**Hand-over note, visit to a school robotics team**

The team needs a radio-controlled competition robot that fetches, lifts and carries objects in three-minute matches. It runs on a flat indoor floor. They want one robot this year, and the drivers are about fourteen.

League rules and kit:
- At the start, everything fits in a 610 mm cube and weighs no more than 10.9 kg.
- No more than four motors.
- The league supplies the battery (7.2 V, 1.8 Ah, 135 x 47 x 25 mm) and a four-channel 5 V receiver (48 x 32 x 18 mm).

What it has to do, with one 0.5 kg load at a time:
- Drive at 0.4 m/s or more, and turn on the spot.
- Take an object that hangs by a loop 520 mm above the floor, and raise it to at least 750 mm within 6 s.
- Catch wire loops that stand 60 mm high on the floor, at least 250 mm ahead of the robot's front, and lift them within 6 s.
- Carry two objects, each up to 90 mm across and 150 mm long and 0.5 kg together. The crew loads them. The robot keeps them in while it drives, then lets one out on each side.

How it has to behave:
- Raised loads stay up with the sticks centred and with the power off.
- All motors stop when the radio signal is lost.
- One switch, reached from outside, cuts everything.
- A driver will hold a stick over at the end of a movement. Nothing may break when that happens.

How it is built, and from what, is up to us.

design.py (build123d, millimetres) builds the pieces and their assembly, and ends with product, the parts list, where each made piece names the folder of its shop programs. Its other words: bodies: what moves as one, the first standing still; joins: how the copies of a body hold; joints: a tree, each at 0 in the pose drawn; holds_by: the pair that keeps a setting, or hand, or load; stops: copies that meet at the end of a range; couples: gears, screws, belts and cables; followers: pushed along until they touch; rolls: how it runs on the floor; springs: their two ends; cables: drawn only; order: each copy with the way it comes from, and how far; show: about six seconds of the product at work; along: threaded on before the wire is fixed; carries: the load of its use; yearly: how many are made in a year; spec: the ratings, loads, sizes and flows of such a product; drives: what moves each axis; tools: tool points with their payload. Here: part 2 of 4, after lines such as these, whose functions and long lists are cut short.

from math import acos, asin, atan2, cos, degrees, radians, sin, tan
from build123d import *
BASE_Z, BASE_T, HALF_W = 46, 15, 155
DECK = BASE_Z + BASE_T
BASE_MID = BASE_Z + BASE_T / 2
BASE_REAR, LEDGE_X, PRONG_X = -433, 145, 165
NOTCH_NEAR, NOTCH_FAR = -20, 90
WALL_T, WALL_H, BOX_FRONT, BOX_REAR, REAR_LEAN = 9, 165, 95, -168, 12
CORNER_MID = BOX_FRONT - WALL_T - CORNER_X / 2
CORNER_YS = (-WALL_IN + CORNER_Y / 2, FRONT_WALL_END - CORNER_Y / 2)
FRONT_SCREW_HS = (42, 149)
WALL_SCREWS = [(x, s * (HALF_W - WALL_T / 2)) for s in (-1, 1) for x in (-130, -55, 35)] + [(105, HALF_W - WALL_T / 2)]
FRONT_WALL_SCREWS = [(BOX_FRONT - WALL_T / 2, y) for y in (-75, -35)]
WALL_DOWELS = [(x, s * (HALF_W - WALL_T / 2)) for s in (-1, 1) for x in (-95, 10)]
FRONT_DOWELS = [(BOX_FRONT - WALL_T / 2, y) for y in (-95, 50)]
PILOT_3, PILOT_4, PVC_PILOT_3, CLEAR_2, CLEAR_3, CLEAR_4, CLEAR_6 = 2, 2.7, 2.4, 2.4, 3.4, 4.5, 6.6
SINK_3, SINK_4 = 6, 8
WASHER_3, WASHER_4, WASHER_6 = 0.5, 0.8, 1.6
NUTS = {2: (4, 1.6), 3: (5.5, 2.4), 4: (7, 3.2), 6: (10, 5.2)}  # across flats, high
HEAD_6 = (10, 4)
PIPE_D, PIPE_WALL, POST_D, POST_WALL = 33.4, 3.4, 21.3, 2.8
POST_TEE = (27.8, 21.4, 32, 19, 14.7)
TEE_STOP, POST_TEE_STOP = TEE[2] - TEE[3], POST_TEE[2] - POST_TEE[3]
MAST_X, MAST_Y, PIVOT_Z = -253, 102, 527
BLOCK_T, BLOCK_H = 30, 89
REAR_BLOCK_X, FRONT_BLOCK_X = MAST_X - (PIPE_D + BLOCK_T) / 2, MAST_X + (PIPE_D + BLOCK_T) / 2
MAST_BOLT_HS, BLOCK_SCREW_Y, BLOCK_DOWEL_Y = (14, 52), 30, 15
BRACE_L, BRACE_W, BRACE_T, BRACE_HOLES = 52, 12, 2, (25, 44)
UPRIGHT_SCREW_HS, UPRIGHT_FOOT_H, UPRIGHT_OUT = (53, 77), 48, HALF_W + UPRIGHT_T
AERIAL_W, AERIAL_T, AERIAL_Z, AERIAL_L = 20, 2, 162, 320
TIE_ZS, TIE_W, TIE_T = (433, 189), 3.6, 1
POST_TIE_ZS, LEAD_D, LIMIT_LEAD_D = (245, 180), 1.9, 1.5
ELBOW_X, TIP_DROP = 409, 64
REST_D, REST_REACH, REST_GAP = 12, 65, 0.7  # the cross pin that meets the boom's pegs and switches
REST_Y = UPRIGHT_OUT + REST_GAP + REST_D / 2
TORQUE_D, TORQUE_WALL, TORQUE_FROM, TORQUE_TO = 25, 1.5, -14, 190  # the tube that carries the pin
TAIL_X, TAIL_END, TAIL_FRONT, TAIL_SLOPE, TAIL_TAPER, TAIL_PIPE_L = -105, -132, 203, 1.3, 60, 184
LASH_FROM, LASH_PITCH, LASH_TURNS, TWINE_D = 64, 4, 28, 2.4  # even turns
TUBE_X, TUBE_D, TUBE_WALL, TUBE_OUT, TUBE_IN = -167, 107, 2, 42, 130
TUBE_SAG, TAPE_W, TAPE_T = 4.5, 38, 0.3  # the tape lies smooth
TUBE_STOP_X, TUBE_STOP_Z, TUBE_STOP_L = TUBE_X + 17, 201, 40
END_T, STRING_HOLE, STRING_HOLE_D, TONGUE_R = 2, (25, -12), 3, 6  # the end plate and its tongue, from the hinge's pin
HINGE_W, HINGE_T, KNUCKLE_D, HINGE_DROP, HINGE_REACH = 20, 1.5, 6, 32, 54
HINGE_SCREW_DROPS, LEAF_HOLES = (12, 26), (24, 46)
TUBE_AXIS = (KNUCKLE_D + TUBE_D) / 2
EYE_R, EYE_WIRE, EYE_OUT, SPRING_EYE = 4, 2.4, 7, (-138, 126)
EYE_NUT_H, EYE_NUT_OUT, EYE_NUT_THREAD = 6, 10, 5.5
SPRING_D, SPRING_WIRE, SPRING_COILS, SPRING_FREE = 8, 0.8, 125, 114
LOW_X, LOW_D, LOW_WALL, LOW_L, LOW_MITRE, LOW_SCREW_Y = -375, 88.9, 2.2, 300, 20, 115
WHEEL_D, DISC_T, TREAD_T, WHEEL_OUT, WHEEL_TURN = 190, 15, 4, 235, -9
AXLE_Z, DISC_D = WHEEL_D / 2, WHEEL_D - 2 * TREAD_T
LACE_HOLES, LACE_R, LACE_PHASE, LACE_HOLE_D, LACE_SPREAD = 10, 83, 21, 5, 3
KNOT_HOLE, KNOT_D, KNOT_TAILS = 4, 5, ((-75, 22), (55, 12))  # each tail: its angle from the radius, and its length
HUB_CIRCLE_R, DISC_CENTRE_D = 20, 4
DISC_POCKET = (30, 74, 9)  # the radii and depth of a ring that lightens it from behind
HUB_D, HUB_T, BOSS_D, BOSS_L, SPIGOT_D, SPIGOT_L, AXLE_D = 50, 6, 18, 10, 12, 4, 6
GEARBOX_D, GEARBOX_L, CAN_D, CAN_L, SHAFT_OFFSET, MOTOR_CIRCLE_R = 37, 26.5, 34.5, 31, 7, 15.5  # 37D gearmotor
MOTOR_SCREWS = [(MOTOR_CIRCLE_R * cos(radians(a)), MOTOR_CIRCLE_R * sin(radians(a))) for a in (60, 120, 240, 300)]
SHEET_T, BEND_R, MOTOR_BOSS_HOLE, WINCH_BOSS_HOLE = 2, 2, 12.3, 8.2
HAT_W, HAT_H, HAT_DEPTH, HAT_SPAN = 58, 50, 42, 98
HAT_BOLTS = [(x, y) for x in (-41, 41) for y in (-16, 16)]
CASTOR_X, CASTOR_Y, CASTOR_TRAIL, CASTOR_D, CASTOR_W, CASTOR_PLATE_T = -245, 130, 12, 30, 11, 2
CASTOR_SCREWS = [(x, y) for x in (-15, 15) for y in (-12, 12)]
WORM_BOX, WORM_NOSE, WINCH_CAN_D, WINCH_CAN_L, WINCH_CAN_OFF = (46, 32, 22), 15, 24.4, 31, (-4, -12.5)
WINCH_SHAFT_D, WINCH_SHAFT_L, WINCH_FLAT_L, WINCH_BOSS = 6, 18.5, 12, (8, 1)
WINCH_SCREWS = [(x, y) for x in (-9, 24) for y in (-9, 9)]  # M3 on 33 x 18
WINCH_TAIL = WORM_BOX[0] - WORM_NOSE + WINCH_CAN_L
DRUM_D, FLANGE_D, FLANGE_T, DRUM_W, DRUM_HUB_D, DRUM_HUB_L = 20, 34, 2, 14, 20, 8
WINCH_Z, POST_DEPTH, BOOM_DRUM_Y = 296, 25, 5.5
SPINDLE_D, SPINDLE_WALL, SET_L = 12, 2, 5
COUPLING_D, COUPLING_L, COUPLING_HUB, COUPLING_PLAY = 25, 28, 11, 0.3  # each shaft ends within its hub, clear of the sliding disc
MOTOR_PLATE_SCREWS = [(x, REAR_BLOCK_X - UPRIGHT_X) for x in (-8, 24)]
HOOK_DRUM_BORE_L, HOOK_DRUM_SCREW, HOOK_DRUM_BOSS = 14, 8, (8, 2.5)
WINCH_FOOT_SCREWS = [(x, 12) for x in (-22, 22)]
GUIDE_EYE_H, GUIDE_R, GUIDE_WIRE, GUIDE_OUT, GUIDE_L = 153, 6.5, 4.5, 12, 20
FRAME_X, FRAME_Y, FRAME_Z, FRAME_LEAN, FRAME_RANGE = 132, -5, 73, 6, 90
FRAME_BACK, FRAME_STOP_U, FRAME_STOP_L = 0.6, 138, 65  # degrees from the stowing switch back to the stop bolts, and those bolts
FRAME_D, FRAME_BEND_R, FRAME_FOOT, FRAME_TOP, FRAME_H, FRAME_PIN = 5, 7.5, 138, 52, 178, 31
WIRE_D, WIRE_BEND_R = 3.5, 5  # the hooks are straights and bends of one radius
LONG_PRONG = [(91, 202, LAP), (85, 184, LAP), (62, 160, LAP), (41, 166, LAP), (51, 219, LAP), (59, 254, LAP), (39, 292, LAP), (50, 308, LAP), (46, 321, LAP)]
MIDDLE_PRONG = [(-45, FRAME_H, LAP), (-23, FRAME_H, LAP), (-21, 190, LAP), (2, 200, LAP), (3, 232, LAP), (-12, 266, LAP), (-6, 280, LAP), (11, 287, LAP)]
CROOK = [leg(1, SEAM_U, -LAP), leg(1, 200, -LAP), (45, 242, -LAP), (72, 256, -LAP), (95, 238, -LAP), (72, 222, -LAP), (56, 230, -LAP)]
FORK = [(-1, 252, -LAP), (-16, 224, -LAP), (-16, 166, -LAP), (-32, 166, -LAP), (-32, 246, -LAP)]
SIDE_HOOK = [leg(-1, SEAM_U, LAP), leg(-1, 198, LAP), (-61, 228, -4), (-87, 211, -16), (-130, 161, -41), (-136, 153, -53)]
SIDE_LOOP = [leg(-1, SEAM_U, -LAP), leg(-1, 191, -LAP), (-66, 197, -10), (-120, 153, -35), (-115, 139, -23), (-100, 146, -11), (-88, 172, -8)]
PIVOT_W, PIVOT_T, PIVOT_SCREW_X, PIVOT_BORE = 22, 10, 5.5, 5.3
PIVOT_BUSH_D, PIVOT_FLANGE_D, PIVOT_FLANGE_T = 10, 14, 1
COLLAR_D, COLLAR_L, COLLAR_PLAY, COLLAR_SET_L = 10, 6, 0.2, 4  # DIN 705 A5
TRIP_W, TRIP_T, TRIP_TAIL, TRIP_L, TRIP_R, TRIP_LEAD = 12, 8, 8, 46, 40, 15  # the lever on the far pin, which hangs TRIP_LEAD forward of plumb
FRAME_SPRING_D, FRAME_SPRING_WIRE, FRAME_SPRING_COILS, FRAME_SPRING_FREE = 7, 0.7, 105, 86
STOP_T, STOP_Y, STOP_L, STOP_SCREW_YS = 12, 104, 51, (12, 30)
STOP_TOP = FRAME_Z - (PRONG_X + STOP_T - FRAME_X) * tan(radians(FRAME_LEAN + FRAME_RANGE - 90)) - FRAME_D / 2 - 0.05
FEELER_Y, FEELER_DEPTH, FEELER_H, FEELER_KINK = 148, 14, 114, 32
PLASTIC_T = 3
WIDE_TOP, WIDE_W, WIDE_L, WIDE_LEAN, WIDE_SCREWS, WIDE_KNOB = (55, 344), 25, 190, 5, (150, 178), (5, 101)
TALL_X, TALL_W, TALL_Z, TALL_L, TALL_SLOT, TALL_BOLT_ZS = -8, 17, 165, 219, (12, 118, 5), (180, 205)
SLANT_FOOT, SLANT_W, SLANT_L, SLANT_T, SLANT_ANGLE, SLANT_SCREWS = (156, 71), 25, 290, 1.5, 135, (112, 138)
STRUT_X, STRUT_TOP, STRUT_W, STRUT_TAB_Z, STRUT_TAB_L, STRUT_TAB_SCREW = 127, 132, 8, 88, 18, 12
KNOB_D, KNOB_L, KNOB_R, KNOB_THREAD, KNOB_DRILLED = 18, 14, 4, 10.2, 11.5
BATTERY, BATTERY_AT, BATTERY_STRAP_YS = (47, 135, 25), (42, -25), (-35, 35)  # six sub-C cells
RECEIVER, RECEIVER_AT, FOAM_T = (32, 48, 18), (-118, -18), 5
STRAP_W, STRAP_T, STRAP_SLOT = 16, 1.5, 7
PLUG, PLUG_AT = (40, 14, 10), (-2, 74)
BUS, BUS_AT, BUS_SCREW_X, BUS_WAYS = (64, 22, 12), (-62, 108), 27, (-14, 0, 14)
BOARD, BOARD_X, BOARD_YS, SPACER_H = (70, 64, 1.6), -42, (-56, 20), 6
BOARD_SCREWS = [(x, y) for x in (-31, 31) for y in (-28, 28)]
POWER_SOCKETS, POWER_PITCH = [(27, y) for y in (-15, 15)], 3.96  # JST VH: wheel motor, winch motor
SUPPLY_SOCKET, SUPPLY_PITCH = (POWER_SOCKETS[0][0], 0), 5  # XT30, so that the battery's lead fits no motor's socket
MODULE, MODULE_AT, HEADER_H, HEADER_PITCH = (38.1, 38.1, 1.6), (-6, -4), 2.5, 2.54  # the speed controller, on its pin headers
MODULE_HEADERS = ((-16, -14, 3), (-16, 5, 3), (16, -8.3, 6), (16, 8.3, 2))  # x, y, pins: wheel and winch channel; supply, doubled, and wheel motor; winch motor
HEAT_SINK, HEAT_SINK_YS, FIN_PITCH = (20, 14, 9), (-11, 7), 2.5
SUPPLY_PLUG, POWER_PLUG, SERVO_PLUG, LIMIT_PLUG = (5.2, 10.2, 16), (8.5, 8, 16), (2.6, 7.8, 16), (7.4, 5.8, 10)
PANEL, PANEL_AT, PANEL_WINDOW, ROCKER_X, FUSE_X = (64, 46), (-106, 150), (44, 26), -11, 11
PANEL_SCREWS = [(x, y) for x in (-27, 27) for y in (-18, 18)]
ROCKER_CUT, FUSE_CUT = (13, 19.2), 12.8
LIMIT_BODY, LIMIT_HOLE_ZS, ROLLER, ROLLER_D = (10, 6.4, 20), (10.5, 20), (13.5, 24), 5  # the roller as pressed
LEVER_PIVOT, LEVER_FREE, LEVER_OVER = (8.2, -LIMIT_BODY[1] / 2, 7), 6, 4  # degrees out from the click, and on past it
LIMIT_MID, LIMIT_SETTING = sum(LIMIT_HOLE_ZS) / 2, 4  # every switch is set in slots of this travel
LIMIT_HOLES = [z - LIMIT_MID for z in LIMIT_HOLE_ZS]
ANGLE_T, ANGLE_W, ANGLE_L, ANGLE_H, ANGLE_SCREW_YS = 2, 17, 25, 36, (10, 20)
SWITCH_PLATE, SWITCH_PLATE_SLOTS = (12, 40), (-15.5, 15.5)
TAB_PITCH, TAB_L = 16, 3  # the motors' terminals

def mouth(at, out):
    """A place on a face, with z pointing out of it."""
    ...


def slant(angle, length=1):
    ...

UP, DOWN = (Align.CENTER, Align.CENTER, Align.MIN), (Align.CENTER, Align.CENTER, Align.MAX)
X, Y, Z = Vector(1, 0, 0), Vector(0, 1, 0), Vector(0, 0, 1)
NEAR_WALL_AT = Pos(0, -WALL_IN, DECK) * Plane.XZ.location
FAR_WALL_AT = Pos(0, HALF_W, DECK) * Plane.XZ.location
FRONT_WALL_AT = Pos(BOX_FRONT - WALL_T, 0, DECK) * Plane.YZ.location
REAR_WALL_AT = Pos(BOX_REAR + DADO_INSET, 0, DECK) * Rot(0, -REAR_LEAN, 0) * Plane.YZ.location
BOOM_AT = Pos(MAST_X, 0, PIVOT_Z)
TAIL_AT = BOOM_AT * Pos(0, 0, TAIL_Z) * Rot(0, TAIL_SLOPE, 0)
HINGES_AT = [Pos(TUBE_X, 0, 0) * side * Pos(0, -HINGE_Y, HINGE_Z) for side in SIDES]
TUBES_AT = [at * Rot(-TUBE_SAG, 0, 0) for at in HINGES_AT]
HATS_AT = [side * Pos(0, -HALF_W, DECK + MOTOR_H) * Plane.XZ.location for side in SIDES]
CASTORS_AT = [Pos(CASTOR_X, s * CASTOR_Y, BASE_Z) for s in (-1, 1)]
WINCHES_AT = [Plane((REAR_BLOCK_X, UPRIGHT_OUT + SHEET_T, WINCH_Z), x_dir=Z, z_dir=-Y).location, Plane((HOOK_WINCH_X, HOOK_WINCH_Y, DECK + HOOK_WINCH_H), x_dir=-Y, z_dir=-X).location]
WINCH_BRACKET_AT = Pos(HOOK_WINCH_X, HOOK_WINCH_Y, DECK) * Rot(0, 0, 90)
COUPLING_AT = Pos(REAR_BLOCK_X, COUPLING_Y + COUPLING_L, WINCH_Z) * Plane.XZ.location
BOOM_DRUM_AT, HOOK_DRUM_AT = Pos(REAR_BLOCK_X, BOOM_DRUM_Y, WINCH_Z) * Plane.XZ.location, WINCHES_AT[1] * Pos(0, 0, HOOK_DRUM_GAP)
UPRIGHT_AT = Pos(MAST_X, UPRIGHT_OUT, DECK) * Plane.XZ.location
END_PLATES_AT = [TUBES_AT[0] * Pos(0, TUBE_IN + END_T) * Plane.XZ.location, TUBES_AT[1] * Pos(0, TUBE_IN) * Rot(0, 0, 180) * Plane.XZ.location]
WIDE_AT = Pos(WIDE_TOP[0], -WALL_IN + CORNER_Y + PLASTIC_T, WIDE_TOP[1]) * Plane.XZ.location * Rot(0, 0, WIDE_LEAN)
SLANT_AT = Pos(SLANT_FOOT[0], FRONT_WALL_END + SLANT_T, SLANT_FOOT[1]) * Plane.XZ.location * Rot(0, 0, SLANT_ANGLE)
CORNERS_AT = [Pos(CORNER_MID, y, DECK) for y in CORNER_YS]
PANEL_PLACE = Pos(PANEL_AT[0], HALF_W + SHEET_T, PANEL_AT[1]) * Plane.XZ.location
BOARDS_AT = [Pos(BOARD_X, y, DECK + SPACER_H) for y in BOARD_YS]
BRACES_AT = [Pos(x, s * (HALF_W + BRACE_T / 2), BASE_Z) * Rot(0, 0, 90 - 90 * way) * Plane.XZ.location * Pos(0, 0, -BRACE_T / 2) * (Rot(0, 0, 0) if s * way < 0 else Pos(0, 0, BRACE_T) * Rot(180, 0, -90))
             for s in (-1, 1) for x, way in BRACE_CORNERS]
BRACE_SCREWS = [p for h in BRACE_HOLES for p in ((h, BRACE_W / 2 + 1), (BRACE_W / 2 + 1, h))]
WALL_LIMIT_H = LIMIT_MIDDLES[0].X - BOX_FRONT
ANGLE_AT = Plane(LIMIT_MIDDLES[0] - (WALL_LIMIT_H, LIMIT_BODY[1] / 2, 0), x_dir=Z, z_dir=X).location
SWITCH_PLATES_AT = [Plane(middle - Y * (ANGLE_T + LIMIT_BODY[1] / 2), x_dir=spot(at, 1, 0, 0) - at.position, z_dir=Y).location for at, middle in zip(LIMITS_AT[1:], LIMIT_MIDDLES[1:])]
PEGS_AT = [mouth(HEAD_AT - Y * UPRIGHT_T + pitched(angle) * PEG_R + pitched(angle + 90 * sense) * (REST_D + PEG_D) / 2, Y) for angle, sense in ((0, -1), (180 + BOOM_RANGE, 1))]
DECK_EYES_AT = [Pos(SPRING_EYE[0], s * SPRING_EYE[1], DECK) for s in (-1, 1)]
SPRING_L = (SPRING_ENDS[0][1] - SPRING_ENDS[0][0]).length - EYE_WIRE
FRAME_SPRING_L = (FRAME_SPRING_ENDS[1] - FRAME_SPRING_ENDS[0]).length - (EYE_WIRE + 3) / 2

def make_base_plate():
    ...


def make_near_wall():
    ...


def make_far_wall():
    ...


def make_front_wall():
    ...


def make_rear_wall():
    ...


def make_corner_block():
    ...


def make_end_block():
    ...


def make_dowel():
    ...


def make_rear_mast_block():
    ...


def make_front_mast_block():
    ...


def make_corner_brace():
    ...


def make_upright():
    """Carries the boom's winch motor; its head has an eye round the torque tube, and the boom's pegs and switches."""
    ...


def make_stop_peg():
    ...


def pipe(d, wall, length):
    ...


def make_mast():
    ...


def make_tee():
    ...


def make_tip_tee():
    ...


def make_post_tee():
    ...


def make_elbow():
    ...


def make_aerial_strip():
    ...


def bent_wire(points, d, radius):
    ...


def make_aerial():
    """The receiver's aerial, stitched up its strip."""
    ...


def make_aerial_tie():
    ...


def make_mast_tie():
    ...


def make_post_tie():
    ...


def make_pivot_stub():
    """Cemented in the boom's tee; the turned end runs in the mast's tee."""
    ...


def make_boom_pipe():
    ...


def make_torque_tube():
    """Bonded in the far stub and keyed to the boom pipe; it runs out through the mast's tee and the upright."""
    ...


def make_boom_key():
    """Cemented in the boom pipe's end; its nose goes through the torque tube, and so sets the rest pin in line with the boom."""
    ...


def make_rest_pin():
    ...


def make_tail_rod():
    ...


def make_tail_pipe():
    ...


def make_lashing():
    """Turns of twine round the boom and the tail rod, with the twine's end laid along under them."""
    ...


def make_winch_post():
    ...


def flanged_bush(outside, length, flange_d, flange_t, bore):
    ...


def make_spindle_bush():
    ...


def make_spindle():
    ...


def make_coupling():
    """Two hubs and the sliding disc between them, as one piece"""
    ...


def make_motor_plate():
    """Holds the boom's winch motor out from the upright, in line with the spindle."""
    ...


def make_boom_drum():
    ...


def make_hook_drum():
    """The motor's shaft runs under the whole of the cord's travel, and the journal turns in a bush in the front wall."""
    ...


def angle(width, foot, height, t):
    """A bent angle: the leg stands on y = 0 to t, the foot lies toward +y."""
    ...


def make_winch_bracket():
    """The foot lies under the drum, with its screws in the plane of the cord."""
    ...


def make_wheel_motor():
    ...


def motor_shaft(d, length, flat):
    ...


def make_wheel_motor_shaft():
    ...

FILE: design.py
def make_winch_motor():
    with BuildPart() as motor:
        with BuildSketch():
            with Locations((-WORM_NOSE, 0)):
                RectangleRounded(*WORM_BOX[:2], 2, align=(Align.MIN, Align.CENTER))
        extrude(amount=-WORM_BOX[2])
        with Locations(mouth((WINCH_TAIL, *WINCH_CAN_OFF), (1, 0, 0))):
            Cylinder(WINCH_CAN_D / 2, WINCH_CAN_L + 1, align=DOWN)
        chamfer(motor.edges().sort_by(Axis.X)[-1], 1)
        with Locations(*[(WINCH_TAIL + TAB_L / 2, WINCH_CAN_OFF[0] + s * TAB_PITCH / 2, WINCH_CAN_OFF[1]) for s in (-1, 1)]):
            Box(TAB_L, 0.5, 2.8)
        Cylinder(WINCH_BOSS[0] / 2, WINCH_BOSS[1], align=UP)
        Hole(WINCH_SHAFT_D / 2, 8)
        with Locations(*WINCH_SCREWS):
            Hole(3 / 2, 6)  # M3
    return motor.part


def make_winch_motor_shaft():
    return motor_shaft(WINCH_SHAFT_D, WINCH_SHAFT_L, WINCH_FLAT_L)


# ---------------------------------------------------------------- tubes

def make_tipping_tube():
    """The origin is the hinge's pin; y runs toward the middle of the robot."""
    with BuildPart() as tube:
        with BuildSketch(Plane.XZ.offset(TUBE_OUT)):
            with Locations((0, TUBE_AXIS)):
                Circle(TUBE_D / 2)
                Circle(TUBE_D / 2 - TUBE_WALL, mode=Mode.SUBTRACT)
        extrude(amount=-(TUBE_OUT + TUBE_IN))
        with Locations(*[(0, s, KNUCKLE_D / 2 + TUBE_WALL) for s in LEAF_HOLES]):
            Hole(CLEAR_3 / 2, 2 * TUBE_WALL)
        with Locations(*[(0, s, KNUCKLE_D / 2 + TUBE_WALL + 0.2) for s in LEAF_HOLES]):
            Cone(0, SINK_3 / 2 + 0.2, SINK_3 / 2 + 0.2, align=DOWN, mode=Mode.SUBTRACT)  # the heads lie flush with the floor
    return tube.part


def make_end_plate():
    """Shuts a tube's inner end. The string pulls on its tongue, below the hinge's pin, which keeps it 16 degrees short of dead centre."""
    centre, hole = Vector(0, TUBE_AXIS), Vector(STRING_HOLE)
    aim, spread = degrees(atan2(hole.Y - centre.Y, hole.X)), degrees(acos((TUBE_D / 2 - TONGUE_R) / (hole - centre).length))
    rim, tip = [[middle + slant(aim + a, r) for a in turns] for middle, r, turns in ((centre, TUBE_D / 2, (spread, 180, -spread)), (hole, TONGUE_R, (-spread, 0, spread)))]
    with BuildPart() as plate:
        with BuildSketch():
            with BuildLine():
                ThreePointArc(*rim)
                Line(rim[-1], tip[0])
                ThreePointArc(*tip)
                Line(tip[-1], rim[0])
            make_face()
        extrude(amount=END_T, dir=(0, 0, 1))
        with Locations(hole):
            Hole(STRING_HOLE_D / 2)
    return plate.part


def make_tube_tape():
    """Round the lower half of a tube's inner end."""
    with BuildPart() as tape:
        with BuildSketch(Plane.XZ):
            Circle(TUBE_D / 2 + TAPE_T)
            Circle(TUBE_D / 2, mode=Mode.SUBTRACT)
            Rectangle(2 * TUBE_D, TUBE_D, align=(Align.CENTER, Align.MIN), mode=Mode.SUBTRACT)
        extrude(amount=TAPE_W)
    return tape.part


def hinge_leaf(fixed):
    with BuildPart() as leaf:
        if fixed:
            with Locations((0, KNUCKLE_D / 2, 0)):
                Box(HINGE_W, HINGE_T, HINGE_DROP, align=(Align.CENTER, Align.MAX, Align.MAX))
        else:
            with Locations((0, 0, KNUCKLE_D / 2)):
                Box(HINGE_W, HINGE_REACH, HINGE_T, align=(Align.CENTER, Align.MIN, Align.MAX))
        Cylinder(KNUCKLE_D / 2 + 0.2, HINGE_W, rotation=(0, 90, 0), mode=Mode.SUBTRACT)
        for x, w in ((-7.5, 5), (7.5, 5)) if fixed else ((0, 9.8),):
            with Locations((x, 0, 0)):
                Cylinder(KNUCKLE_D / 2 - 0.05, w, rotation=(0, 90, 0))
            with Locations((x, KNUCKLE_D / 2 - HINGE_T / 2, -2) if fixed else (x, 2, KNUCKLE_D / 2 - HINGE_T / 2)):
                Box(w, *((HINGE_T, 4) if fixed else (4, HINGE_T)))
        Cylinder(1.4 if fixed else 1.45, HINGE_W, rotation=(0, 90, 0), mode=Mode.ADD if fixed else Mode.SUBTRACT)
        with Locations(*([mouth((0, 0, -drop), (0, 1, 0)) for drop in HINGE_SCREW_DROPS] if fixed else [Pos(0, s) for s in LEAF_HOLES])):
            Hole(CLEAR_3 / 2)
    return leaf.part


def make_hinge():
    return hinge_leaf(True)


def make_hinge_strap():
    return hinge_leaf(False)


def make_screw_eye():
    with BuildPart() as ring:
        with Locations((0, 0, EYE_OUT)):
            Torus(EYE_R, EYE_WIRE / 2, rotation=(90, 0, 0))
        Cone(3, 1, EYE_OUT - EYE_R, align=UP)
        Cylinder(3 / 2, WALL_T - 2, align=DOWN)
        with Locations((0, 0, 2 - WALL_T)):
            Cone(0.2, 3 / 2, 2, align=DOWN)
    return ring.part


def make_eye_nut():
    with BuildPart() as ring:
        with Locations((0, 0, EYE_NUT_OUT)):
            Torus(EYE_R, EYE_WIRE / 2, rotation=(90, 0, 0))
        Cone(4, 3, EYE_NUT_H, align=UP)
        Cylinder(3 / 2, EYE_NUT_THREAD, align=UP, mode=Mode.SUBTRACT)  # M3
    return ring.part


def make_guide_eye():
    with BuildPart() as ring:
        with Locations((0, 0, GUIDE_OUT)):
            Torus(GUIDE_R, GUIDE_WIRE / 2, rotation=(90, 0, 0))
        Cone(6, 2, GUIDE_OUT - GUIDE_R, align=UP)
        Cylinder(6 / 2, GUIDE_L, align=DOWN)
    return ring.part


def make_return_spring():
    return pipe(SPRING_D, SPRING_WIRE, SPRING_L)


def make_low_tube():
    with BuildPart() as tube:
        with BuildSketch(Plane.XZ):
            Circle(LOW_D / 2)
            Circle(LOW_D / 2 - LOW_WALL, mode=Mode.SUBTRACT)
        extrude(amount=LOW_L, both=True)
        for s in (-1, 1):
            split(bisect_by=Plane((0, s * LOW_L / 2, 0), z_dir=(-sin(radians(LOW_MITRE)), -s * cos(radians(LOW_MITRE)), 0)))
        with Locations(*[mouth((0, s * LOW_SCREW_Y, -LOW_D / 2), (0, 0, -1)) for s in (-1, 1)]):
            Hole(CLEAR_4 / 2, 2 * LOW_WALL)
    return tube.part


# ---------------------------------------------------------------- wheels and castors

def make_wheel_disc():
    with BuildPart() as disc:
        Cylinder(DISC_D / 2, DISC_T, align=UP)
        with Locations(mouth((0, 0, 0), (0, 0, -1))):
            CounterBoreHole(DISC_CENTRE_D / 2, SPIGOT_D / 2 + 0.1, SPIGOT_L + 1)
        with BuildSketch():
            Circle(DISC_POCKET[1])
            Circle(DISC_POCKET[0], mode=Mode.SUBTRACT)
        extrude(amount=DISC_POCKET[2], mode=Mode.SUBTRACT)
        with PolarLocations(HUB_CIRCLE_R, 4):
            Hole(CLEAR_4 / 2)
        with PolarLocations(LACE_R, LACE_HOLES, LACE_PHASE):
            Hole(LACE_HOLE_D / 2)
    return disc.part


def make_tread():
    return pipe(WHEEL_D, TREAD_T, DISC_T)


def make_lacing():
    """Two runs of cord, stitched through the disc, crossing on the tread and knotted on the outside."""
    r, pitch = TWINE_D / 2, 360 / LACE_HOLES
    faces = (-r, DISC_T + r)
    place = lambda a, radius, z: slant(LACE_PHASE + a, radius) + Vector(0, 0, z)
    runs = [[place(0, LACE_R, a), place(pitch / 2 - LACE_SPREAD, AXLE_Z - 0.7, a), place(pitch / 2 + LACE_SPREAD, AXLE_Z - 0.7, b), place(pitch, LACE_R, b)] for a, b in (faces, faces[::-1])]
    with BuildPart() as stitch:
        for k, run in enumerate(runs):
            for a, b in zip(run, run[1:]):
                with Locations(mouth(a, b - a)):
                    Cylinder(r - 0.03 * k, (b - a).length, align=UP)
            with Locations(*run[:3]):
                Sphere(r + 0.15)
        with Locations(place(0, LACE_R, -r)):
            Cylinder(r + 0.05, DISC_T + 2 * r, align=UP)
    with BuildPart() as lacing:
        with PolarLocations(0, LACE_HOLES):
            add(stitch.part)
        knot = place(KNOT_HOLE * pitch, LACE_R, DISC_T + KNOT_D / 2 - 0.2)
        with Locations(knot):
            Sphere(KNOT_D / 2)
        for a, length in KNOT_TAILS:
            with Locations(mouth(knot + Z, slant(LACE_PHASE + KNOT_HOLE * pitch + a))):
                Cylinder(r - 0.1, length, align=UP)
    return lacing.part


def make_hub():
    with BuildPart() as hub:
        with BuildSketch(Plane.XZ) as section:
            Polygon((0, SPIGOT_L), (0, -HUB_T - BOSS_L), (BOSS_D / 2, -HUB_T - BOSS_L), (BOSS_D / 2, -HUB_T), (HUB_D / 2, -HUB_T), (HUB_D / 2, 0), (SPIGOT_D / 2, 0), (SPIGOT_D / 2, SPIGOT_L), align=None)
            chamfer([v for v in section.vertices() if v.X > 0 and (v.Y in (SPIGOT_L, -HUB_T - BOSS_L) or v.X == HUB_D / 2)], 0.5)
        revolve(axis=Axis.Z)
        Hole(AXLE_D / 2)
        with PolarLocations(HUB_CIRCLE_R, 4):
            Hole(4 / 2)  # M4
        with Locations(mouth((0, BOSS_D / 2, -HUB_T - BOSS_L / 2), (0, 1, 0))):
            Hole(4 / 2, BOSS_D / 2)  # M4
    return hub.part


def make_motor_bracket():
    half, t = HAT_W / 2, SHEET_T
    with BuildPart() as bracket:
        with BuildSketch(Plane.XZ) as section:
            Polygon((0, HAT_DEPTH - t), (half - t, HAT_DEPTH - t), (half - t, 0), (HAT_SPAN / 2, 0), (HAT_SPAN / 2, t), (half, t), (half, HAT_DEPTH), (0, HAT_DEPTH), align=None)
            fillet([v for v in section.vertices() if (v.X, v.Y) in ((half - t, HAT_DEPTH - t), (half, t))], BEND_R)
            fillet([v for v in section.vertices() if (v.X, v.Y) in ((half - t, 0), (half, HAT_DEPTH))], BEND_R + t)
            mirror(about=Plane.YZ)
        extrude(amount=HAT_H / 2, both=True)
        with Locations((0, -SHAFT_OFFSET)):
            Hole(MOTOR_BOSS_HOLE / 2)
        with Locations(*MOTOR_SCREWS):
            Hole(CLEAR_3 / 2)
        with Locations(*HAT_BOLTS):
            Hole(CLEAR_4 / 2)
    return bracket.part


def make_castor_plate():
    with BuildPart() as plate:
        with BuildSketch():
            RectangleRounded(38, 32, 4)
        extrude(amount=-CASTOR_PLATE_T)
        Cylinder(11, 5, align=DOWN)
        Cylinder(3, 8, align=DOWN)
        with Locations((0, 0, -8)):
            Cylinder(4.5, 1.5, align=DOWN)
        with Locations(*CASTOR_SCREWS):
            Hole(CLEAR_3 / 2)
    return plate.part


def make_castor_fork():
    axle = (-CASTOR_TRAIL, CASTOR_D / 2 - BASE_Z)
    with BuildPart() as fork:
        with BuildSketch(Plane.XZ):
            Polygon((-11, -6), (axle[0] - 5, axle[1]), (axle[0] + 4, axle[1] - 3), (9, -11), (9, -6), align=None)
            with Locations(axle):
                Circle(5)
        extrude(amount=CASTOR_W / 2 + 2, both=True)
        Box(60, CASTOR_W + 0.6, 2 * BASE_Z, mode=Mode.SUBTRACT)
        with Locations((0, 0, -5)):
            Cylinder(13, 2.9, align=DOWN)
        with Locations((axle[0], 0, axle[1])):
            Cylinder(2, CASTOR_W + 6, rotation=(90, 0, 0))
        Hole(3.05, 10)
    return fork.part


def make_castor_wheel():
    with BuildPart() as wheel:
        Cylinder(CASTOR_D / 2, CASTOR_W, rotation=(90, 0, 0))
        fillet(wheel.edges().filter_by(GeomType.CIRCLE), 2)
        Cylinder(2.05, CASTOR_W, rotation=(90, 0, 0), mode=Mode.SUBTRACT)
    return wheel.part


# ---------------------------------------------------------------- hook frame

FRAME = [(-FRAME_FOOT - FRAME_PIN, 0, 0), (-FRAME_FOOT, 0, 0), (-FRAME_TOP, FRAME_H, 0), (FRAME_TOP, FRAME_H, 0), (FRAME_FOOT, 0, 0), (FRAME_FOOT + FRAME_PIN, 0, 0)]
FEELER = [(0, 0, -FEELER_DEPTH), (0, 0, FEELER_H - FEELER_KINK), (-3, 0, FEELER_H)]


def make_hook_frame():
    return bent_wire(FRAME, FRAME_D, FRAME_BEND_R)


def make_long_prong():
    return bent_wire(LONG_PRONG, WIRE_D, WIRE_BEND_R)


def make_middle_prong():
    return bent_wire(MIDDLE_PRONG, WIRE_D, WIRE_BEND_R)


def make_crook():
    return bent_wire(CROOK, WIRE_D, WIRE_BEND_R)


def make_fork():
    return bent_wire(FORK, WIRE_D, WIRE_BEND_R)


def make_side_hook():
    return bent_wire(SIDE_HOOK, WIRE_D, WIRE_BEND_R)


def make_side_loop():
    return bent_wire(SIDE_LOOP, WIRE_D, WIRE_BEND_R)


def make_feeler():
    return bent_wire(FEELER, FRAME_D, FRAME_BEND_R)


def make_pivot_block():
    with BuildPart() as block:
        with BuildSketch() as profile:
            with Locations((0, BASE_Z + 1 - FRAME_Z)):
                Rectangle(PIVOT_W, FRAME_Z - BASE_Z + 8, align=(Align.CENTER, Align.MIN))
            fillet(profile.vertices().group_by(Axis.Y)[-1], 9)
        extrude(amount=PIVOT_T)
        Hole(PIVOT_BORE / 2)
        with Locations(*[(s * PIVOT_SCREW_X, BASE_MID - FRAME_Z, PIVOT_T) for s in (-1, 1)]):
            CounterSinkHole(CLEAR_3 / 2, SINK_3 / 2, counter_sink_angle=90)
    return block.part


def make_pivot_bush():
    return flanged_bush(PIVOT_BUSH_D - 0.2, WALL_T, PIVOT_FLANGE_D, PIVOT_FLANGE_T, PIVOT_BORE)


def make_collar():
    with BuildPart() as collar:
        add(pipe(COLLAR_D, (COLLAR_D - FRAME_D) / 2 - 0.02, COLLAR_L))
        with Locations(mouth((0, COLLAR_D / 2, COLLAR_L / 2), (0, 1, 0))):
            Hole(3 / 2, COLLAR_D / 2)  # M3
    return collar.part


def make_trip_lever():
    """The far pin's outer collar; it takes the frame's spring, and presses the lowering switch."""
    with BuildPart() as lever:
        with BuildSketch():
            with Locations((-TRIP_TAIL, 0)):
                Rectangle(TRIP_TAIL + TRIP_L, TRIP_W, align=(Align.MIN, Align.CENTER))
        extrude(amount=TRIP_T)
        Hole(FRAME_D / 2 + 0.05)
        with Locations(mouth((-TRIP_TAIL, 0, TRIP_T / 2), (-1, 0, 0))):
            Hole(4 / 2, TRIP_TAIL)  # M4
        with Locations((TRIP_R, 0)):
            Hole(3 / 2)  # M3
    return lever.part


def make_frame_spring():
    return pipe(FRAME_SPRING_D, FRAME_SPRING_WIRE, FRAME_SPRING_L)


def make_stop_block():
    """The frame's far leg lands on it; it also holds the feeler."""
    with BuildPart() as block:
        Box(STOP_L, STOP_TOP - BASE_Z, STOP_T, align=Align.MIN)
        with Locations(*[(y, BASE_T / 2, STOP_T) for y in STOP_SCREW_YS]):
            CounterSinkHole(CLEAR_3 / 2, SINK_3 / 2, counter_sink_angle=90)
        with Locations(mouth((FEELER_Y - STOP_Y, STOP_TOP - BASE_Z, STOP_T / 2), (0, 1, 0))):
            Hole(FRAME_D / 2 + 0.05, FEELER_DEPTH)
    return block.part


# ---------------------------------------------------------------- strips, strut and knobs

def make_wide_strip():
    with BuildPart() as strip:
        with BuildSketch():
            RectangleRounded(WIDE_W, WIDE_L, 1, align=(Align.CENTER, Align.MAX))
            with Locations(*[(0, -s) for s in WIDE_SCREWS]):
                Circle(CLEAR_3 / 2, mode=Mode.SUBTRACT)
            with Locations((WIDE_KNOB[0], -WIDE_KNOB[1])):
                Circle(CLEAR_4 / 2, mode=Mode.SUBTRACT)
        extrude(amount=PLASTIC_T)
    return strip.part


def make_tall_strip():
    start, end, width = TALL_SLOT
    with BuildPart() as strip:
        with BuildSketch():
            RectangleRounded(TALL_W, TALL_L, 1, align=(Align.CENTER, Align.MIN))
            with Locations((0, (start + end) / 2)):
                SlotCenterToCenter(end - start, width, rotation=90, mode=Mode.SUBTRACT)
        extrude(amount=PLASTIC_T)
    return strip.part


def make_slanted_strip():
    with BuildPart() as strip:
        with BuildSketch():
            RectangleRounded(SLANT_L, SLANT_W, 2, align=(Align.MIN, Align.CENTER))
            with Locations(*[(s, 0) for s in SLANT_SCREWS]):
                Circle(CLEAR_3 / 2, mode=Mode.SUBTRACT)
        extrude(amount=SLANT_T)
    return strip.part


def strut_flat(reach):
    """The strut's two arms, from its apex; the tab's arm ends at x = reach."""
    wall, drop = BOX_FRONT - STRUT_X, STRUT_TAB_Z - STRUT_TOP
    knee = Vector(wall + 7, drop + 1)
    with BuildSketch() as flat:
        with Locations((0, STRUT_W / 2)):
            Rectangle(STRUT_W, STRUT_TOP - BASE_Z + STRUT_W / 2 - 1, align=(Align.CENTER, Align.MAX))
        with Locations(knee / 2):
            Rectangle(knee.length, STRUT_W - 1, rotation=degrees(atan2(knee.Y, knee.X)))
        Circle(STRUT_W)
        with Locations((reach, drop)):
            Rectangle(wall + 13 - reach, STRUT_W + 2, align=(Align.MIN, Align.CENTER))
        Circle(CLEAR_4 / 2, mode=Mode.SUBTRACT)
        with Locations((0, BASE_MID - STRUT_TOP)):
            Circle(CLEAR_3 / 2, mode=Mode.SUBTRACT)
    return flat.sketch


def make_strut():
    wall, drop = BOX_FRONT - STRUT_X, STRUT_TAB_Z - STRUT_TOP
    with BuildPart() as strut:
        extrude(strut_flat(wall + 6), amount=SHEET_T)
        with Locations(Pos(wall, drop) * Rot(0, 0, -90)):
            add(angle(STRUT_W + 2, 6, STRUT_TAB_L, SHEET_T))
        with Locations(mouth((wall, drop, STRUT_TAB_SCREW), (-1, 0, 0))):
            Hole(CLEAR_3 / 2, SHEET_T)
    return strut.part


def make_knob():
    with BuildPart() as knob:
        Cylinder(KNOB_D / 2, KNOB_L, align=UP)
        fillet(knob.edges().sort_by(Axis.Z)[-1], KNOB_R)
        with Locations(mouth((0, 0, 0), (0, 0, -1))):
            CounterBoreHole(3.3 / 2, 4 / 2, KNOB_THREAD, KNOB_DRILLED)  # M4
    return knob.part


# ---------------------------------------------------------------- electrics

def make_controller_board():
    with BuildPart() as board:
        with BuildSketch():
            Rectangle(*BOARD[:2])
            with Locations(*BOARD_SCREWS):
                Circle(3.2 / 2, mode=Mode.SUBTRACT)
            with Locations(*POWER_SOCKETS), GridLocations(0, POWER_PITCH, 1, 2):
                Circle(1.7 / 2, mode=Mode.SUBTRACT)
            with Locations(SUPPLY_SOCKET), GridLocations(0, SUPPLY_PITCH, 1, 2):
                Circle(1.8 / 2, mode=Mode.SUBTRACT)
        extrude(amount=BOARD[2])
    return board.part


def make_speed_controller():
    """Sold ready to run: it decodes two channels of the receiver and drives two motors either way."""
    with BuildPart() as module:
        for x, y, pins in MODULE_HEADERS:
            with Locations((x, y)):
                Box(HEADER_PITCH, pins * HEADER_PITCH, HEADER_H, align=UP)
        with Locations((0, 0, HEADER_H)):
            Box(*MODULE, align=UP)
        with Locations(*[(0, y, HEADER_H + MODULE[2]) for y in HEAT_SINK_YS]):
            Box(*HEAT_SINK[:2], HEAT_SINK[2] / 3, align=UP)
            with GridLocations(FIN_PITCH, 0, int(HEAT_SINK[0] / FIN_PITCH), 1):
                Box(1, *HEAT_SINK[1:], align=UP)
    return module.part


def plugged_socket(size, socket_h):
    """A header with its keyed plug pushed home."""
    with BuildPart() as pair:
        Box(*size[:2], socket_h, align=UP)
        Box(size[0] - 0.6, size[1] - 0.6, size[2], align=UP)
        with Locations((-size[0] / 2, 0, socket_h)):
            Box(1.2, size[1] / 3, size[2] - socket_h - 1, align=UP)
    return pair.part


def make_supply_connector():
    """The header with its plug pushed home; the bevels key it, and mark minus."""
    with BuildPart() as pair:
        Box(*SUPPLY_PLUG, align=UP)
        chamfer(pair.edges().filter_by(Axis.Z).group_by(Axis.Y)[0], 1.5)
    return pair.part


def make_power_connector():
    return plugged_socket(POWER_PLUG, 9)


def make_servo_connector():
    return plugged_socket(SERVO_PLUG, 2.5)


def make_limit_connector():
    return plugged_socket(LIMIT_PLUG, 7)


def make_spacer():
    return pipe(6, 1.4, SPACER_H)


def make_battery():
    with BuildPart() as pack:
        with BuildSketch(Plane.XZ):
            with Locations((0, BATTERY[2] / 2)):
                SlotOverall(BATTERY[0], BATTERY[2])
        extrude(amount=BATTERY[1] / 2, both=True)
    return pack.part


def make_battery_plug():
    with BuildPart() as plug:
        Box(*PLUG, align=UP)
        chamfer(plug.edges().filter_by(Axis.X).group_by(Axis.Z)[-1], 2)
        with Locations((0, 0, PLUG[2])):
            Box(14, 4, 2, align=UP)
    return plug.part


def make_receiver():
    with BuildPart() as case:
        Box(*RECEIVER, align=UP)
        fillet(case.edges().filter_by(Axis.Y), 2)
        with Locations(*[(RECEIVER[0] / 2 + 2, y, RECEIVER[2] / 2) for y in RECEIVER_WAYS]):
            Box(12, SERVO_PLUG[0], SERVO_PLUG[1])
    return case.part


def make_foam_pad():
    with BuildPart() as pad:
        with BuildSketch():
            RectangleRounded(*RECEIVER[:2], 2)
        extrude(amount=FOAM_T)
    return pad.part


def strap(width, height, corner):
    """Hook-and-loop strap round the load and through two slots of the base plate."""
    with BuildSketch(Plane.XZ) as load:
        with Locations((0, -BASE_T)):
            Rectangle(width, BASE_T + height, align=(Align.CENTER, Align.MIN))
        fillet(load.vertices().group_by(Axis.Y)[-1], corner)
    with BuildPart() as band:
        with BuildSketch(Plane.XZ):
            offset(load.sketch_local, STRAP_T)
            add(load.sketch_local, mode=Mode.SUBTRACT)
        extrude(amount=STRAP_W / 2, both=True)
    return band.part


def make_battery_strap():
    return strap(BATTERY[0], BATTERY[2], BATTERY[2] / 2)


def make_receiver_strap():
    return strap(RECEIVER[0], FOAM_T + RECEIVER[2], 2)


def make_terminal_block():
    with BuildPart() as block:
        Box(*BUS[:2], 4, align=UP)
        Box(2 * BUS_WAYS[-1] + 14, *BUS[1:], align=UP)
        with Locations(*[(x, s * BUS[1] / 4, BUS[2]) for x in BUS_WAYS for s in (-1, 1)]):
            Cylinder(3, 2, align=UP)
        with Locations(*[(s * BUS_SCREW_X, 0) for s in (-1, 1)]):
            Hole(CLEAR_3 / 2)
    return block.part


def make_switch_panel():
    with BuildPart() as panel:
        with BuildSketch():
            RectangleRounded(*PANEL, 3)
            with Locations((ROCKER_X, 0)):
                Rectangle(*ROCKER_CUT, mode=Mode.SUBTRACT)
            with Locations((FUSE_X, 0)):
                Circle(FUSE_CUT / 2, mode=Mode.SUBTRACT)
            with Locations(*PANEL_SCREWS):
                Circle(CLEAR_3 / 2, mode=Mode.SUBTRACT)
        extrude(amount=SHEET_T)
    return panel.part


def snap_barbs(half):
    """Two sprung catches of a panel part, which bear behind the panel."""
    with BuildPart() as barbs:
        with BuildSketch(Plane.YZ):
            Polygon((half - 1, SHEET_T), (half + 0.5, SHEET_T), (half - 0.2, SHEET_T + 5), (half - 1, SHEET_T + 5), align=None)
        extrude(amount=1.5, both=True)
        mirror(about=Plane.XZ)
    return barbs.part


def make_main_switch():
    with BuildPart() as switch:
        Box(15, 21, 2, align=DOWN)
        with Locations(Pos(0, 0, -2) * Rot(10, 0, 0)):
            Box(10, 16, 3.5)
        Box(12.7, 19, 13, align=UP)
        add(snap_barbs(ROCKER_CUT[1] / 2))
        with Locations(*[(0, s * 4, 13) for s in (-1, 1)]):
            Box(4.8, 0.8, 6, align=UP)
    return switch.part


def make_fuse_holder():
    with BuildPart() as holder:
        Cylinder(15 / 2, 3, align=DOWN)
        Cylinder(11 / 2, 8, align=DOWN)
        Cylinder(12.5 / 2, 26, align=UP)
        add(snap_barbs(FUSE_CUT / 2))
        with Locations(*[(0, s * 4, 26) for s in (-1, 1)]):
            Box(4.8, 0.8, 6, align=UP)
    return holder.part


def make_wall_bracket():
    with BuildPart() as bracket:
        add(angle(ANGLE_W, ANGLE_L, ANGLE_H, ANGLE_T))
        with BuildSketch(Plane.XZ):
            with Locations(*[(x, WALL_LIMIT_H) for x in LIMIT_HOLES]):
                SlotCenterToCenter(LIMIT_SETTING, CLEAR_2, rotation=90)
        extrude(amount=-ANGLE_T, mode=Mode.SUBTRACT)
        with Locations(*[(0, y) for y in ANGLE_SCREW_YS]):
            Hole(CLEAR_3 / 2)
    return bracket.part


def make_switch_plate():
    with BuildPart() as plate:
        with BuildSketch():
            RectangleRounded(*SWITCH_PLATE, 2)
            with Locations(*[(0, y) for y in SWITCH_PLATE_SLOTS]):
                SlotCenterToCenter(LIMIT_SETTING, CLEAR_3, mode=Mode.SUBTRACT)
        extrude(amount=ANGLE_T)
        with Locations(*[(0, y) for y in LIMIT_HOLES]):
            Hole(2 / 2)  # M2
    return plate.part


def make_limit_switch():
    """Subminiature snap switch."""
    middle, y = LIMIT_MID, -LIMIT_BODY[1] / 2
    with BuildPart() as switch:
        with Locations((2, y, middle)):
            Box(*LIMIT_BODY)
        with Locations(LEVER_PIVOT):
            with Locations((0, -2.6), (0, 2.6)):
                Box(3, 1, 3)
            Cylinder(0.5, 5, rotation=(90, 0, 0))
        with Locations(*[(-4.5, y, middle + s * 8) for s in (-1, 0, 1)]):
            Box(4, 2.8, 0.6)
        with Locations(*[mouth((0, 0, z), (0, 1, 0)) for z in LIMIT_HOLE_ZS]):
            Hole(CLEAR_2 / 2)
    return switch.part


def make_limit_lever():
    roller = Vector(ROLLER[0] - LEVER_PIVOT[0], ROLLER[1] - LEVER_PIVOT[2])
    with BuildPart() as lever:
        with BuildSketch(Plane.XZ):
            Circle(1)
            with Locations(roller / 2):
                Rectangle(roller.length, 0.6, rotation=degrees(atan2(roller.Y, roller.X)))
            with Locations(roller):
                Circle(ROLLER_D / 2)
            Circle(0.55, mode=Mode.SUBTRACT)
        extrude(amount=2, both=True)
    return lever.part


# ---------------------------------------------------------------- standard screws, nuts and washers

def wood_screw(d, length):
    with BuildPart() as screw:
        with BuildSketch(Plane.XZ):
            Polygon((0, 0), (0, -length), (0.1, -length), (d / 2, 1.2 * d - length), (d / 2, -d / 2), (d, 0), align=None)
        revolve(axis=Axis.Z)
        with PolarLocations(0, 2, angular_range=180):
            Box(d, d / 5, d / 2, mode=Mode.SUBTRACT)
    return screw.part


def pan_screw(d, length, head_d, head_h, point=0.0):
    with BuildPart() as screw:
        with BuildSketch(Plane.XZ):
            tip = [(0.3, -length), (d / 2, point - length)] if point else [(0.38 * d, -length), (d / 2, 0.12 * d - length)]
            Polygon((0, head_h), (0, -length), *tip, (d / 2, 0), (head_d / 2, 0), (head_d / 2, head_h / 2), (0.3 * head_d, head_h), align=None)
        revolve(axis=Axis.Z)
        with Locations((0, 0, head_h)):
            with PolarLocations(0, 2, angular_range=180):
                Box(0.9 * d, d / 5, head_h, mode=Mode.SUBTRACT)
    return screw.part


def machine_screw(d, length):
    return pan_screw(d, length, *{2: (4, 1.6), 3: (5.6, 2.4), 4: (8, 3.1)}[d])


def tapping_screw(length):
    return pan_screw(2.9, length, 5.5, 2.4, 2.3)


def set_screw(d, length):
    with BuildPart() as screw:
        Cylinder(d / 2, length, align=DOWN)
        chamfer(screw.edges().sort_by(Axis.Z)[0], 0.12 * d)
        with BuildSketch():
            RegularPolygon(d / 4, 6, major_radius=False)
        extrude(amount=-0.4 * length, mode=Mode.SUBTRACT)
    return screw.part


def hexagon(across, height):
    with BuildPart() as prism:
        with BuildSketch():
            RegularPolygon(across / 2, 6, major_radius=False)
        extrude(amount=height)
    return prism.part

def nut(d):
    with BuildPart() as plain:
        add(hexagon(*NUTS[d]))
        Hole(d / 2)
    return plain.part


def lock_nut(d):
    with BuildPart() as locking:
        add(hexagon(*NUTS[d]))
        Cylinder(0.47 * NUTS[d][0], d + 1, align=UP)
        Hole(d / 2)
    return locking.part


def bolt_6(length):
    with BuildPart() as bolt:
        add(hexagon(*HEAD_6))
        Cylinder(6 / 2, length, align=DOWN)
    return bolt.part


def sunk_screw(d, length):
    with BuildPart() as screw:
        Cylinder(d / 2, length, align=DOWN)
        Cone(d / 2, d, d / 2, align=DOWN)
        with BuildSketch():
            RegularPolygon(d / 3, 6, major_radius=False)
        extrude(amount=-0.4 * d, mode=Mode.SUBTRACT)
    return screw.part


# ---------------------------------------------------------------- where the screws sit

COUPLING_SCREWS = ((COUPLING_HUB / 2, WINCH_SHAFT_D / 2 - 0.5), (COUPLING_L - COUPLING_HUB / 2, SPINDLE_D / 2))  # along it, and the radius on which each bears
DOWELS = WALL_DOWELS + FRONT_DOWELS + [(x, s * MAST_Y + t * BLOCK_DOWEL_Y) for x in (REAR_BLOCK_X, FRONT_BLOCK_X) for s in (-1, 1) for t in (-1, 1)]
RECEIVER_WAYS = (-20, -14, 14, 20)
BLOCK_SCREWS = [(x, s * MAST_Y + t * BLOCK_SCREW_Y) for s in (-1, 1) for x in (REAR_BLOCK_X, FRONT_BLOCK_X) for t in (-1, 1)] + [(CORNER_MID, y) for y in CORNER_YS]
BRACE_SEATS = [at * Pos(*p) for at in BRACES_AT for p in BRACE_SCREWS]
PIVOT_SEATS = [mouth((FRAME_X + s * PIVOT_SCREW_X, -HALF_W, BASE_MID), (0, -1, 0)) for s in (-1, 1)]
STOP_SEATS = [mouth((PRONG_X, STOP_Y + y, BASE_MID), (1, 0, 0)) for y in STOP_SCREW_YS]
STRUT_SEATS = [mouth((STRUT_X, NOTCH_FAR, BASE_MID), (0, -1, 0)), mouth((BOX_FRONT, NOTCH_FAR - STRUT_TAB_SCREW, STRUT_TAB_Z), (1, 0, 0))]
WIDE_SEATS = [WIDE_AT * mouth((0, -s, PLASTIC_T), (0, 0, -1)) for s in WIDE_SCREWS]
SLANT_SEATS = [SLANT_AT * mouth((s, 0, SLANT_T), (0, 0, -1)) for s in SLANT_SCREWS]
PANEL_SEATS = [PANEL_PLACE * mouth((x, y, SHEET_T), (0, 0, -1)) for x, y in PANEL_SCREWS]
LIMIT_SEATS = [ANGLE_AT * Pos(0, y) for y in ANGLE_SCREW_YS] + [at * Pos(0, y) for at in SWITCH_PLATES_AT for y in SWITCH_PLATE_SLOTS]
MOTOR_PLATE_SEATS = [WINCHES_AT[0] * mouth((x, y, SHEET_T), (0, 0, -1)) for x, y in MOTOR_PLATE_SCREWS]
HINGE_SEATS = [at * mouth((0, KNUCKLE_D / 2, -drop), (0, -1, 0)) for at in HINGES_AT for drop in HINGE_SCREW_DROPS]
CASTOR_SEATS = [at * mouth((x, y, 0), (0, 0, -1)) for at in CASTORS_AT for x, y in CASTOR_SCREWS]
WINCH_SEATS = [WINCH_BRACKET_AT * Pos(x, y) for x, y in WINCH_FOOT_SCREWS]
BOARD_SEATS = [at * Pos(x, y, -SPACER_H) for at in BOARDS_AT for x, y in BOARD_SCREWS]
BUS_SEATS = [Pos(BUS_AT[0] + s * BUS_SCREW_X, BUS_AT[1], DECK) for s in (-1, 1)]
DECK_PILOTS = [(p.position.X, p.position.Y) for p in CASTOR_SEATS + WINCH_SEATS + BOARD_SEATS + BUS_SEATS + DECK_EYES_AT]
KNOBS_AT = [WIDE_AT * Pos(WIDE_KNOB[0], -WIDE_KNOB[1], PLASTIC_T), Pos(STRUT_X, NOTCH_FAR - SHEET_T, STRUT_TOP) * Plane.XZ.location]
MAST_BOLTS = [mouth((MAST_X, s * MAST_Y, DECK + h), (-1, 0, 0)) for s in (-1, 1) for h in MAST_BOLT_HS]
HAT_SEATS = [at * Pos(x, y) for at in HATS_AT for x, y in HAT_BOLTS]
TALL_SEATS = [mouth((TALL_X, HALF_W, z), (0, 1, 0)) for z in TALL_BOLT_ZS]
LOW_SEATS = [mouth((LOW_X, s * LOW_SCREW_Y, BASE_Z), (0, 0, -1)) for s in (-1, 1)]
LEAF_SEATS = [at * mouth((0, s, KNUCKLE_D / 2 - HINGE_T), (0, 0, -1)) for at in TUBES_AT for s in LEAF_HOLES]
SWITCH_SEATS = [ANGLE_AT * mouth((x, -LIMIT_BODY[1], WALL_LIMIT_H), (0, -1, 0)) for x in LIMIT_HOLES]


def over(seat, thickness):
    return seat * Pos(0, 0, thickness)


def behind(seat, thickness):
    return seat * Pos(0, 0, -thickness) * Rot(180, 0, 0)


if __name__ == "__main__":
    tee_1, post_tee, mast, stub, post = make_tee(), make_post_tee(), make_mast(), make_pivot_stub(), make_winch_post()
    rear_block, front_block, brace, bush, knob = make_rear_mast_block(), make_front_mast_block(), make_corner_brace(), make_spindle_bush(), make_knob()
    tube, hinge, hinge_strap, spring, screw_eye, eye_nut = make_tipping_tube(), make_hinge(), make_hinge_strap(), make_return_spring(), make_screw_eye(), make_eye_nut()
    disc, tread, lacing, hub, hat = make_wheel_disc(), make_tread(), make_lacing(), make_hub(), make_motor_bracket()
    wheel_motor, wheel_shaft, winch_motor, winch_shaft = make_wheel_motor(), make_wheel_motor_shaft(), make_winch_motor(), make_winch_motor_shaft()
    castor_plate, castor_fork, castor_wheel, aerial_tie = make_castor_plate(), make_castor_fork(), make_castor_wheel(), make_aerial_tie()
    board, spacer, power_plug, servo_plug, limit_plug = make_controller_board(), make_spacer(), make_power_connector(), make_servo_connector(), make_limit_connector()
    limit_switch, lever, battery_strap, post_tie = make_limit_switch(), make_limit_lever(), make_battery_strap(), make_post_tie()
    end_plate, tape, collar, pivot_bush, peg, wood_dowel = make_end_plate(), make_tube_tape(), make_collar(), make_pivot_bush(), make_stop_peg(), make_dowel()
    module, supply_plug, switch_plate, mast_tie = make_speed_controller(), make_supply_connector(), make_switch_plate(), make_mast_tie()
    wood_3x20, wood_3x30, wood_4x40 = wood_screw(3, 20), wood_screw(3, 30), wood_screw(4, 40)
    tapping_9, tapping_13, tapping_19 = tapping_screw(9.5), tapping_screw(13), tapping_screw(19)
    m2x8, m2x12, m3x6, m3x16, m4x20, m4x25 = [machine_screw(*size) for size in ((2, 8), (2, 12), (3, 6), (3, 16), (4, 20), (4, 25))]
    nut_2, plain_6, nut_3, nut_4, nut_6 = nut(2), nut(6), lock_nut(3), lock_nut(4), lock_nut(6)
    washer_3, washer_4, washer_6 = pipe(7, 1.9, WASHER_3), pipe(9, 2.35, WASHER_4), pipe(12, 2.8, WASHER_6)
    set_3, set_5, set_6, sunk_3 = set_screw(3, COLLAR_SET_L), set_screw(4, SET_L), set_screw(4, 6), sunk_screw(3, 8)
    mast_bolt, frame_bolt, tube_bolt = bolt_6(110), bolt_6(FRAME_STOP_L), bolt_6(TUBE_STOP_L)
    across, grip = Plane.XZ.location, PIPE_D / 2 + BLOCK_T
    aerial_at = Pos(MAST_X, -MAST_Y - PIPE_D / 2, AERIAL_Z) * across

    assembly = Compound(children=[
        Pos(0, 0, BASE_Z) * make_base_plate(),  # Base plate-1
        NEAR_WALL_AT * make_near_wall(),  # Near wall-1
        FAR_WALL_AT * make_far_wall(),  # Far wall-1
        FRONT_WALL_AT * make_front_wall(),  # Front wall-1
        REAR_WALL_AT * make_rear_wall(),  # Rear wall-1
        CORNERS_AT[0] * make_corner_block(),  # Corner block-1
        CORNERS_AT[1] * make_end_block(),  # End block-1
        *[mouth((x, y, BASE_Z), (0, 0, -1)) * wood_3x30 for x, y in WALL_SCREWS + FRONT_WALL_SCREWS],  # Wall screw
        *[FRONT_WALL_AT * Pos(y, h, WALL_T) * wood_3x30 for y in CORNER_YS for h in FRONT_SCREW_HS],  # Front screw
        *[mouth((x, y, BASE_Z), (0, 0, -1)) * wood_4x40 for x, y in BLOCK_SCREWS],  # Block screw
        *[Pos(x, y, BASE_Z) * wood_dowel for x, y in DOWELS],  # Dowel

        *[Pos(REAR_BLOCK_X, s * MAST_Y, DECK) * rear_block for s in (-1, 1)],  # Rear mast block
        *[Pos(FRONT_BLOCK_X, s * MAST_Y, DECK) * front_block for s in (-1, 1)],  # Front mast block
        *[at * brace for at in BRACES_AT],  # Corner brace
        *[over(seat, BRACE_T) * wood_3x20 for seat in BRACE_SEATS],  # Brace screw
        UPRIGHT_AT * make_upright(),  # Upright-1
        *[at * peg for at in PEGS_AT],  # Stop peg
        *[mouth((x, UPRIGHT_OUT, DECK + h), (0, 1, 0)) * wood_4x40 for x in (REAR_BLOCK_X, FRONT_BLOCK_X) for h in UPRIGHT_SCREW_HS],  # Upright screw
        *[Pos(MAST_X, s * MAST_Y, DECK) * mast for s in (-1, 1)],  # Mast
        *[over(at, grip + WASHER_6) * mast_bolt for at in MAST_BOLTS],  # Mast bolt
        *[place(at, grip) * washer_6 for place in (over, behind) for at in MAST_BOLTS],  # Mast washer
        *[behind(at, grip + WASHER_6) * nut_6 for at in MAST_BOLTS],  # Mast nut
        *[Pos(MAST_X, s * MAST_Y, PIVOT_Z) * tee_1 for s in (-1, 1)],  # Mast tee
        aerial_at * make_aerial_strip(),  # Aerial strip-1
        aerial_at * make_aerial(),  # Aerial-1
        *[Pos(MAST_X, -MAST_Y, z) * aerial_tie for z in TIE_ZS],  # Aerial tie
        *[Pos(MAST_X, MAST_Y, z) * Rot(0, 0, 180) * mast_tie for z in TIE_ZS],  # Mast tie

        BOOM_AT * Rot(0, -90, 0) * tee_1,  # Boom tee-1
        *[BOOM_AT * mouth((0, s * TEE_STOP, 0), (0, s, 0)) * stub for s in (-1, 1)],  # Pivot stub
        BOOM_AT * Pos(TEE_STOP, 0, 0) * Rot(0, 90, 0) * make_boom_pipe(),  # Boom pipe-1
        BOOM_AT * Pos(ELBOW_X, 0, 0) * make_elbow(),  # Elbow-1
        BOOM_AT * Pos(ELBOW_X, 0, -TIP_DROP) * Rot(0, 180, 0) * make_tip_tee(),  # Tip tee-1
        BOOM_AT * Pos(0, TORQUE_FROM) * Rot(-90, 0, 0) * make_torque_tube(),  # Torque tube-1
        BOOM_AT * mouth((TEE_STOP, 0, 0), (-1, 0, 0)) * make_boom_key(),  # Boom key-1
        BOOM_AT * mouth((-REST_REACH, REST_Y, 0), (1, 0, 0)) * make_rest_pin(),  # Rest pin-1
        TAIL_AT * make_tail_rod(),  # Tail rod-1
        TAIL_AT * Pos(TAIL_X, TAIL_PIPE_L / 2, 0) * across * make_tail_pipe(),  # Tail pipe-1
        BOOM_AT * make_lashing(),  # Lashing-1

        *[Pos(REAR_BLOCK_X, s * MAST_Y, DECK + BLOCK_H - POST_DEPTH) * post for s in (-1, 1)],  # Winch post
        *[Pos(REAR_BLOCK_X, s * MAST_Y, WINCH_Z) * post_tee for s in (-1, 1)],  # Post tee
        *[mouth((REAR_BLOCK_X, s * MAST_Y + POST_TEE[2], WINCH_Z), -Y) * bush for s in (-1, 1)],  # Spindle bush
        WINCHES_AT[0] * make_motor_plate(),  # Motor plate-1
        *[over(seat, SHEET_T) * tapping_13 for seat in MOTOR_PLATE_SEATS],  # Motor plate screw
        *[at * winch_motor for at in WINCHES_AT],  # Winch motor
        *[at * Rot(0, 0, turn) * winch_shaft for at, turn in zip(WINCHES_AT, (-90, 0))],  # Winch motor shaft
        *[Pos(REAR_BLOCK_X, MAST_Y, z) * Rot(0, 0, -90) * post_tie for z in POST_TIE_ZS],  # Post tie
        COUPLING_AT * make_coupling(),  # Coupling-1
        *[COUPLING_AT * mouth((0, r + 6, z), (0, 1, 0)) * set_6 for z, r in COUPLING_SCREWS],  # Coupling set screw
        over(COUPLING_AT, COUPLING_L - COUPLING_HUB) * make_spindle(),  # Spindle-1
        BOOM_DRUM_AT * make_boom_drum(),  # Boom drum-1
        HOOK_DRUM_AT * make_hook_drum(),  # Hook drum-1
        *[at * mouth((0, r + SET_L, z), (0, 1, 0)) * set_5 for at, r, z in ((BOOM_DRUM_AT, SPINDLE_D / 2, -DRUM_HUB_L / 2), (HOOK_DRUM_AT, WINCH_SHAFT_D / 2 - 0.5, HOOK_DRUM_SCREW))],  # Drum set screw
        WINCH_BRACKET_AT * make_winch_bracket(),  # Winch bracket-1
        *[at * Pos(x, y, SHEET_T) * m3x6 for at in WINCHES_AT for x, y in WINCH_SCREWS],  # Winch screw
        *[over(seat, SHEET_T) * tapping_13 for seat in WINCH_SEATS],  # Winch foot screw

        *[at * tube for at in TUBES_AT],  # Tipping tube
        *[at * end_plate for at in END_PLATES_AT],  # End plate
        *[at * Pos(0, TUBE_IN, TUBE_AXIS) * tape for at in TUBES_AT],  # Tube tape
        *[at * hinge for at in HINGES_AT],  # Hinge
        *[at * hinge_strap for at in TUBES_AT],  # Hinge strap
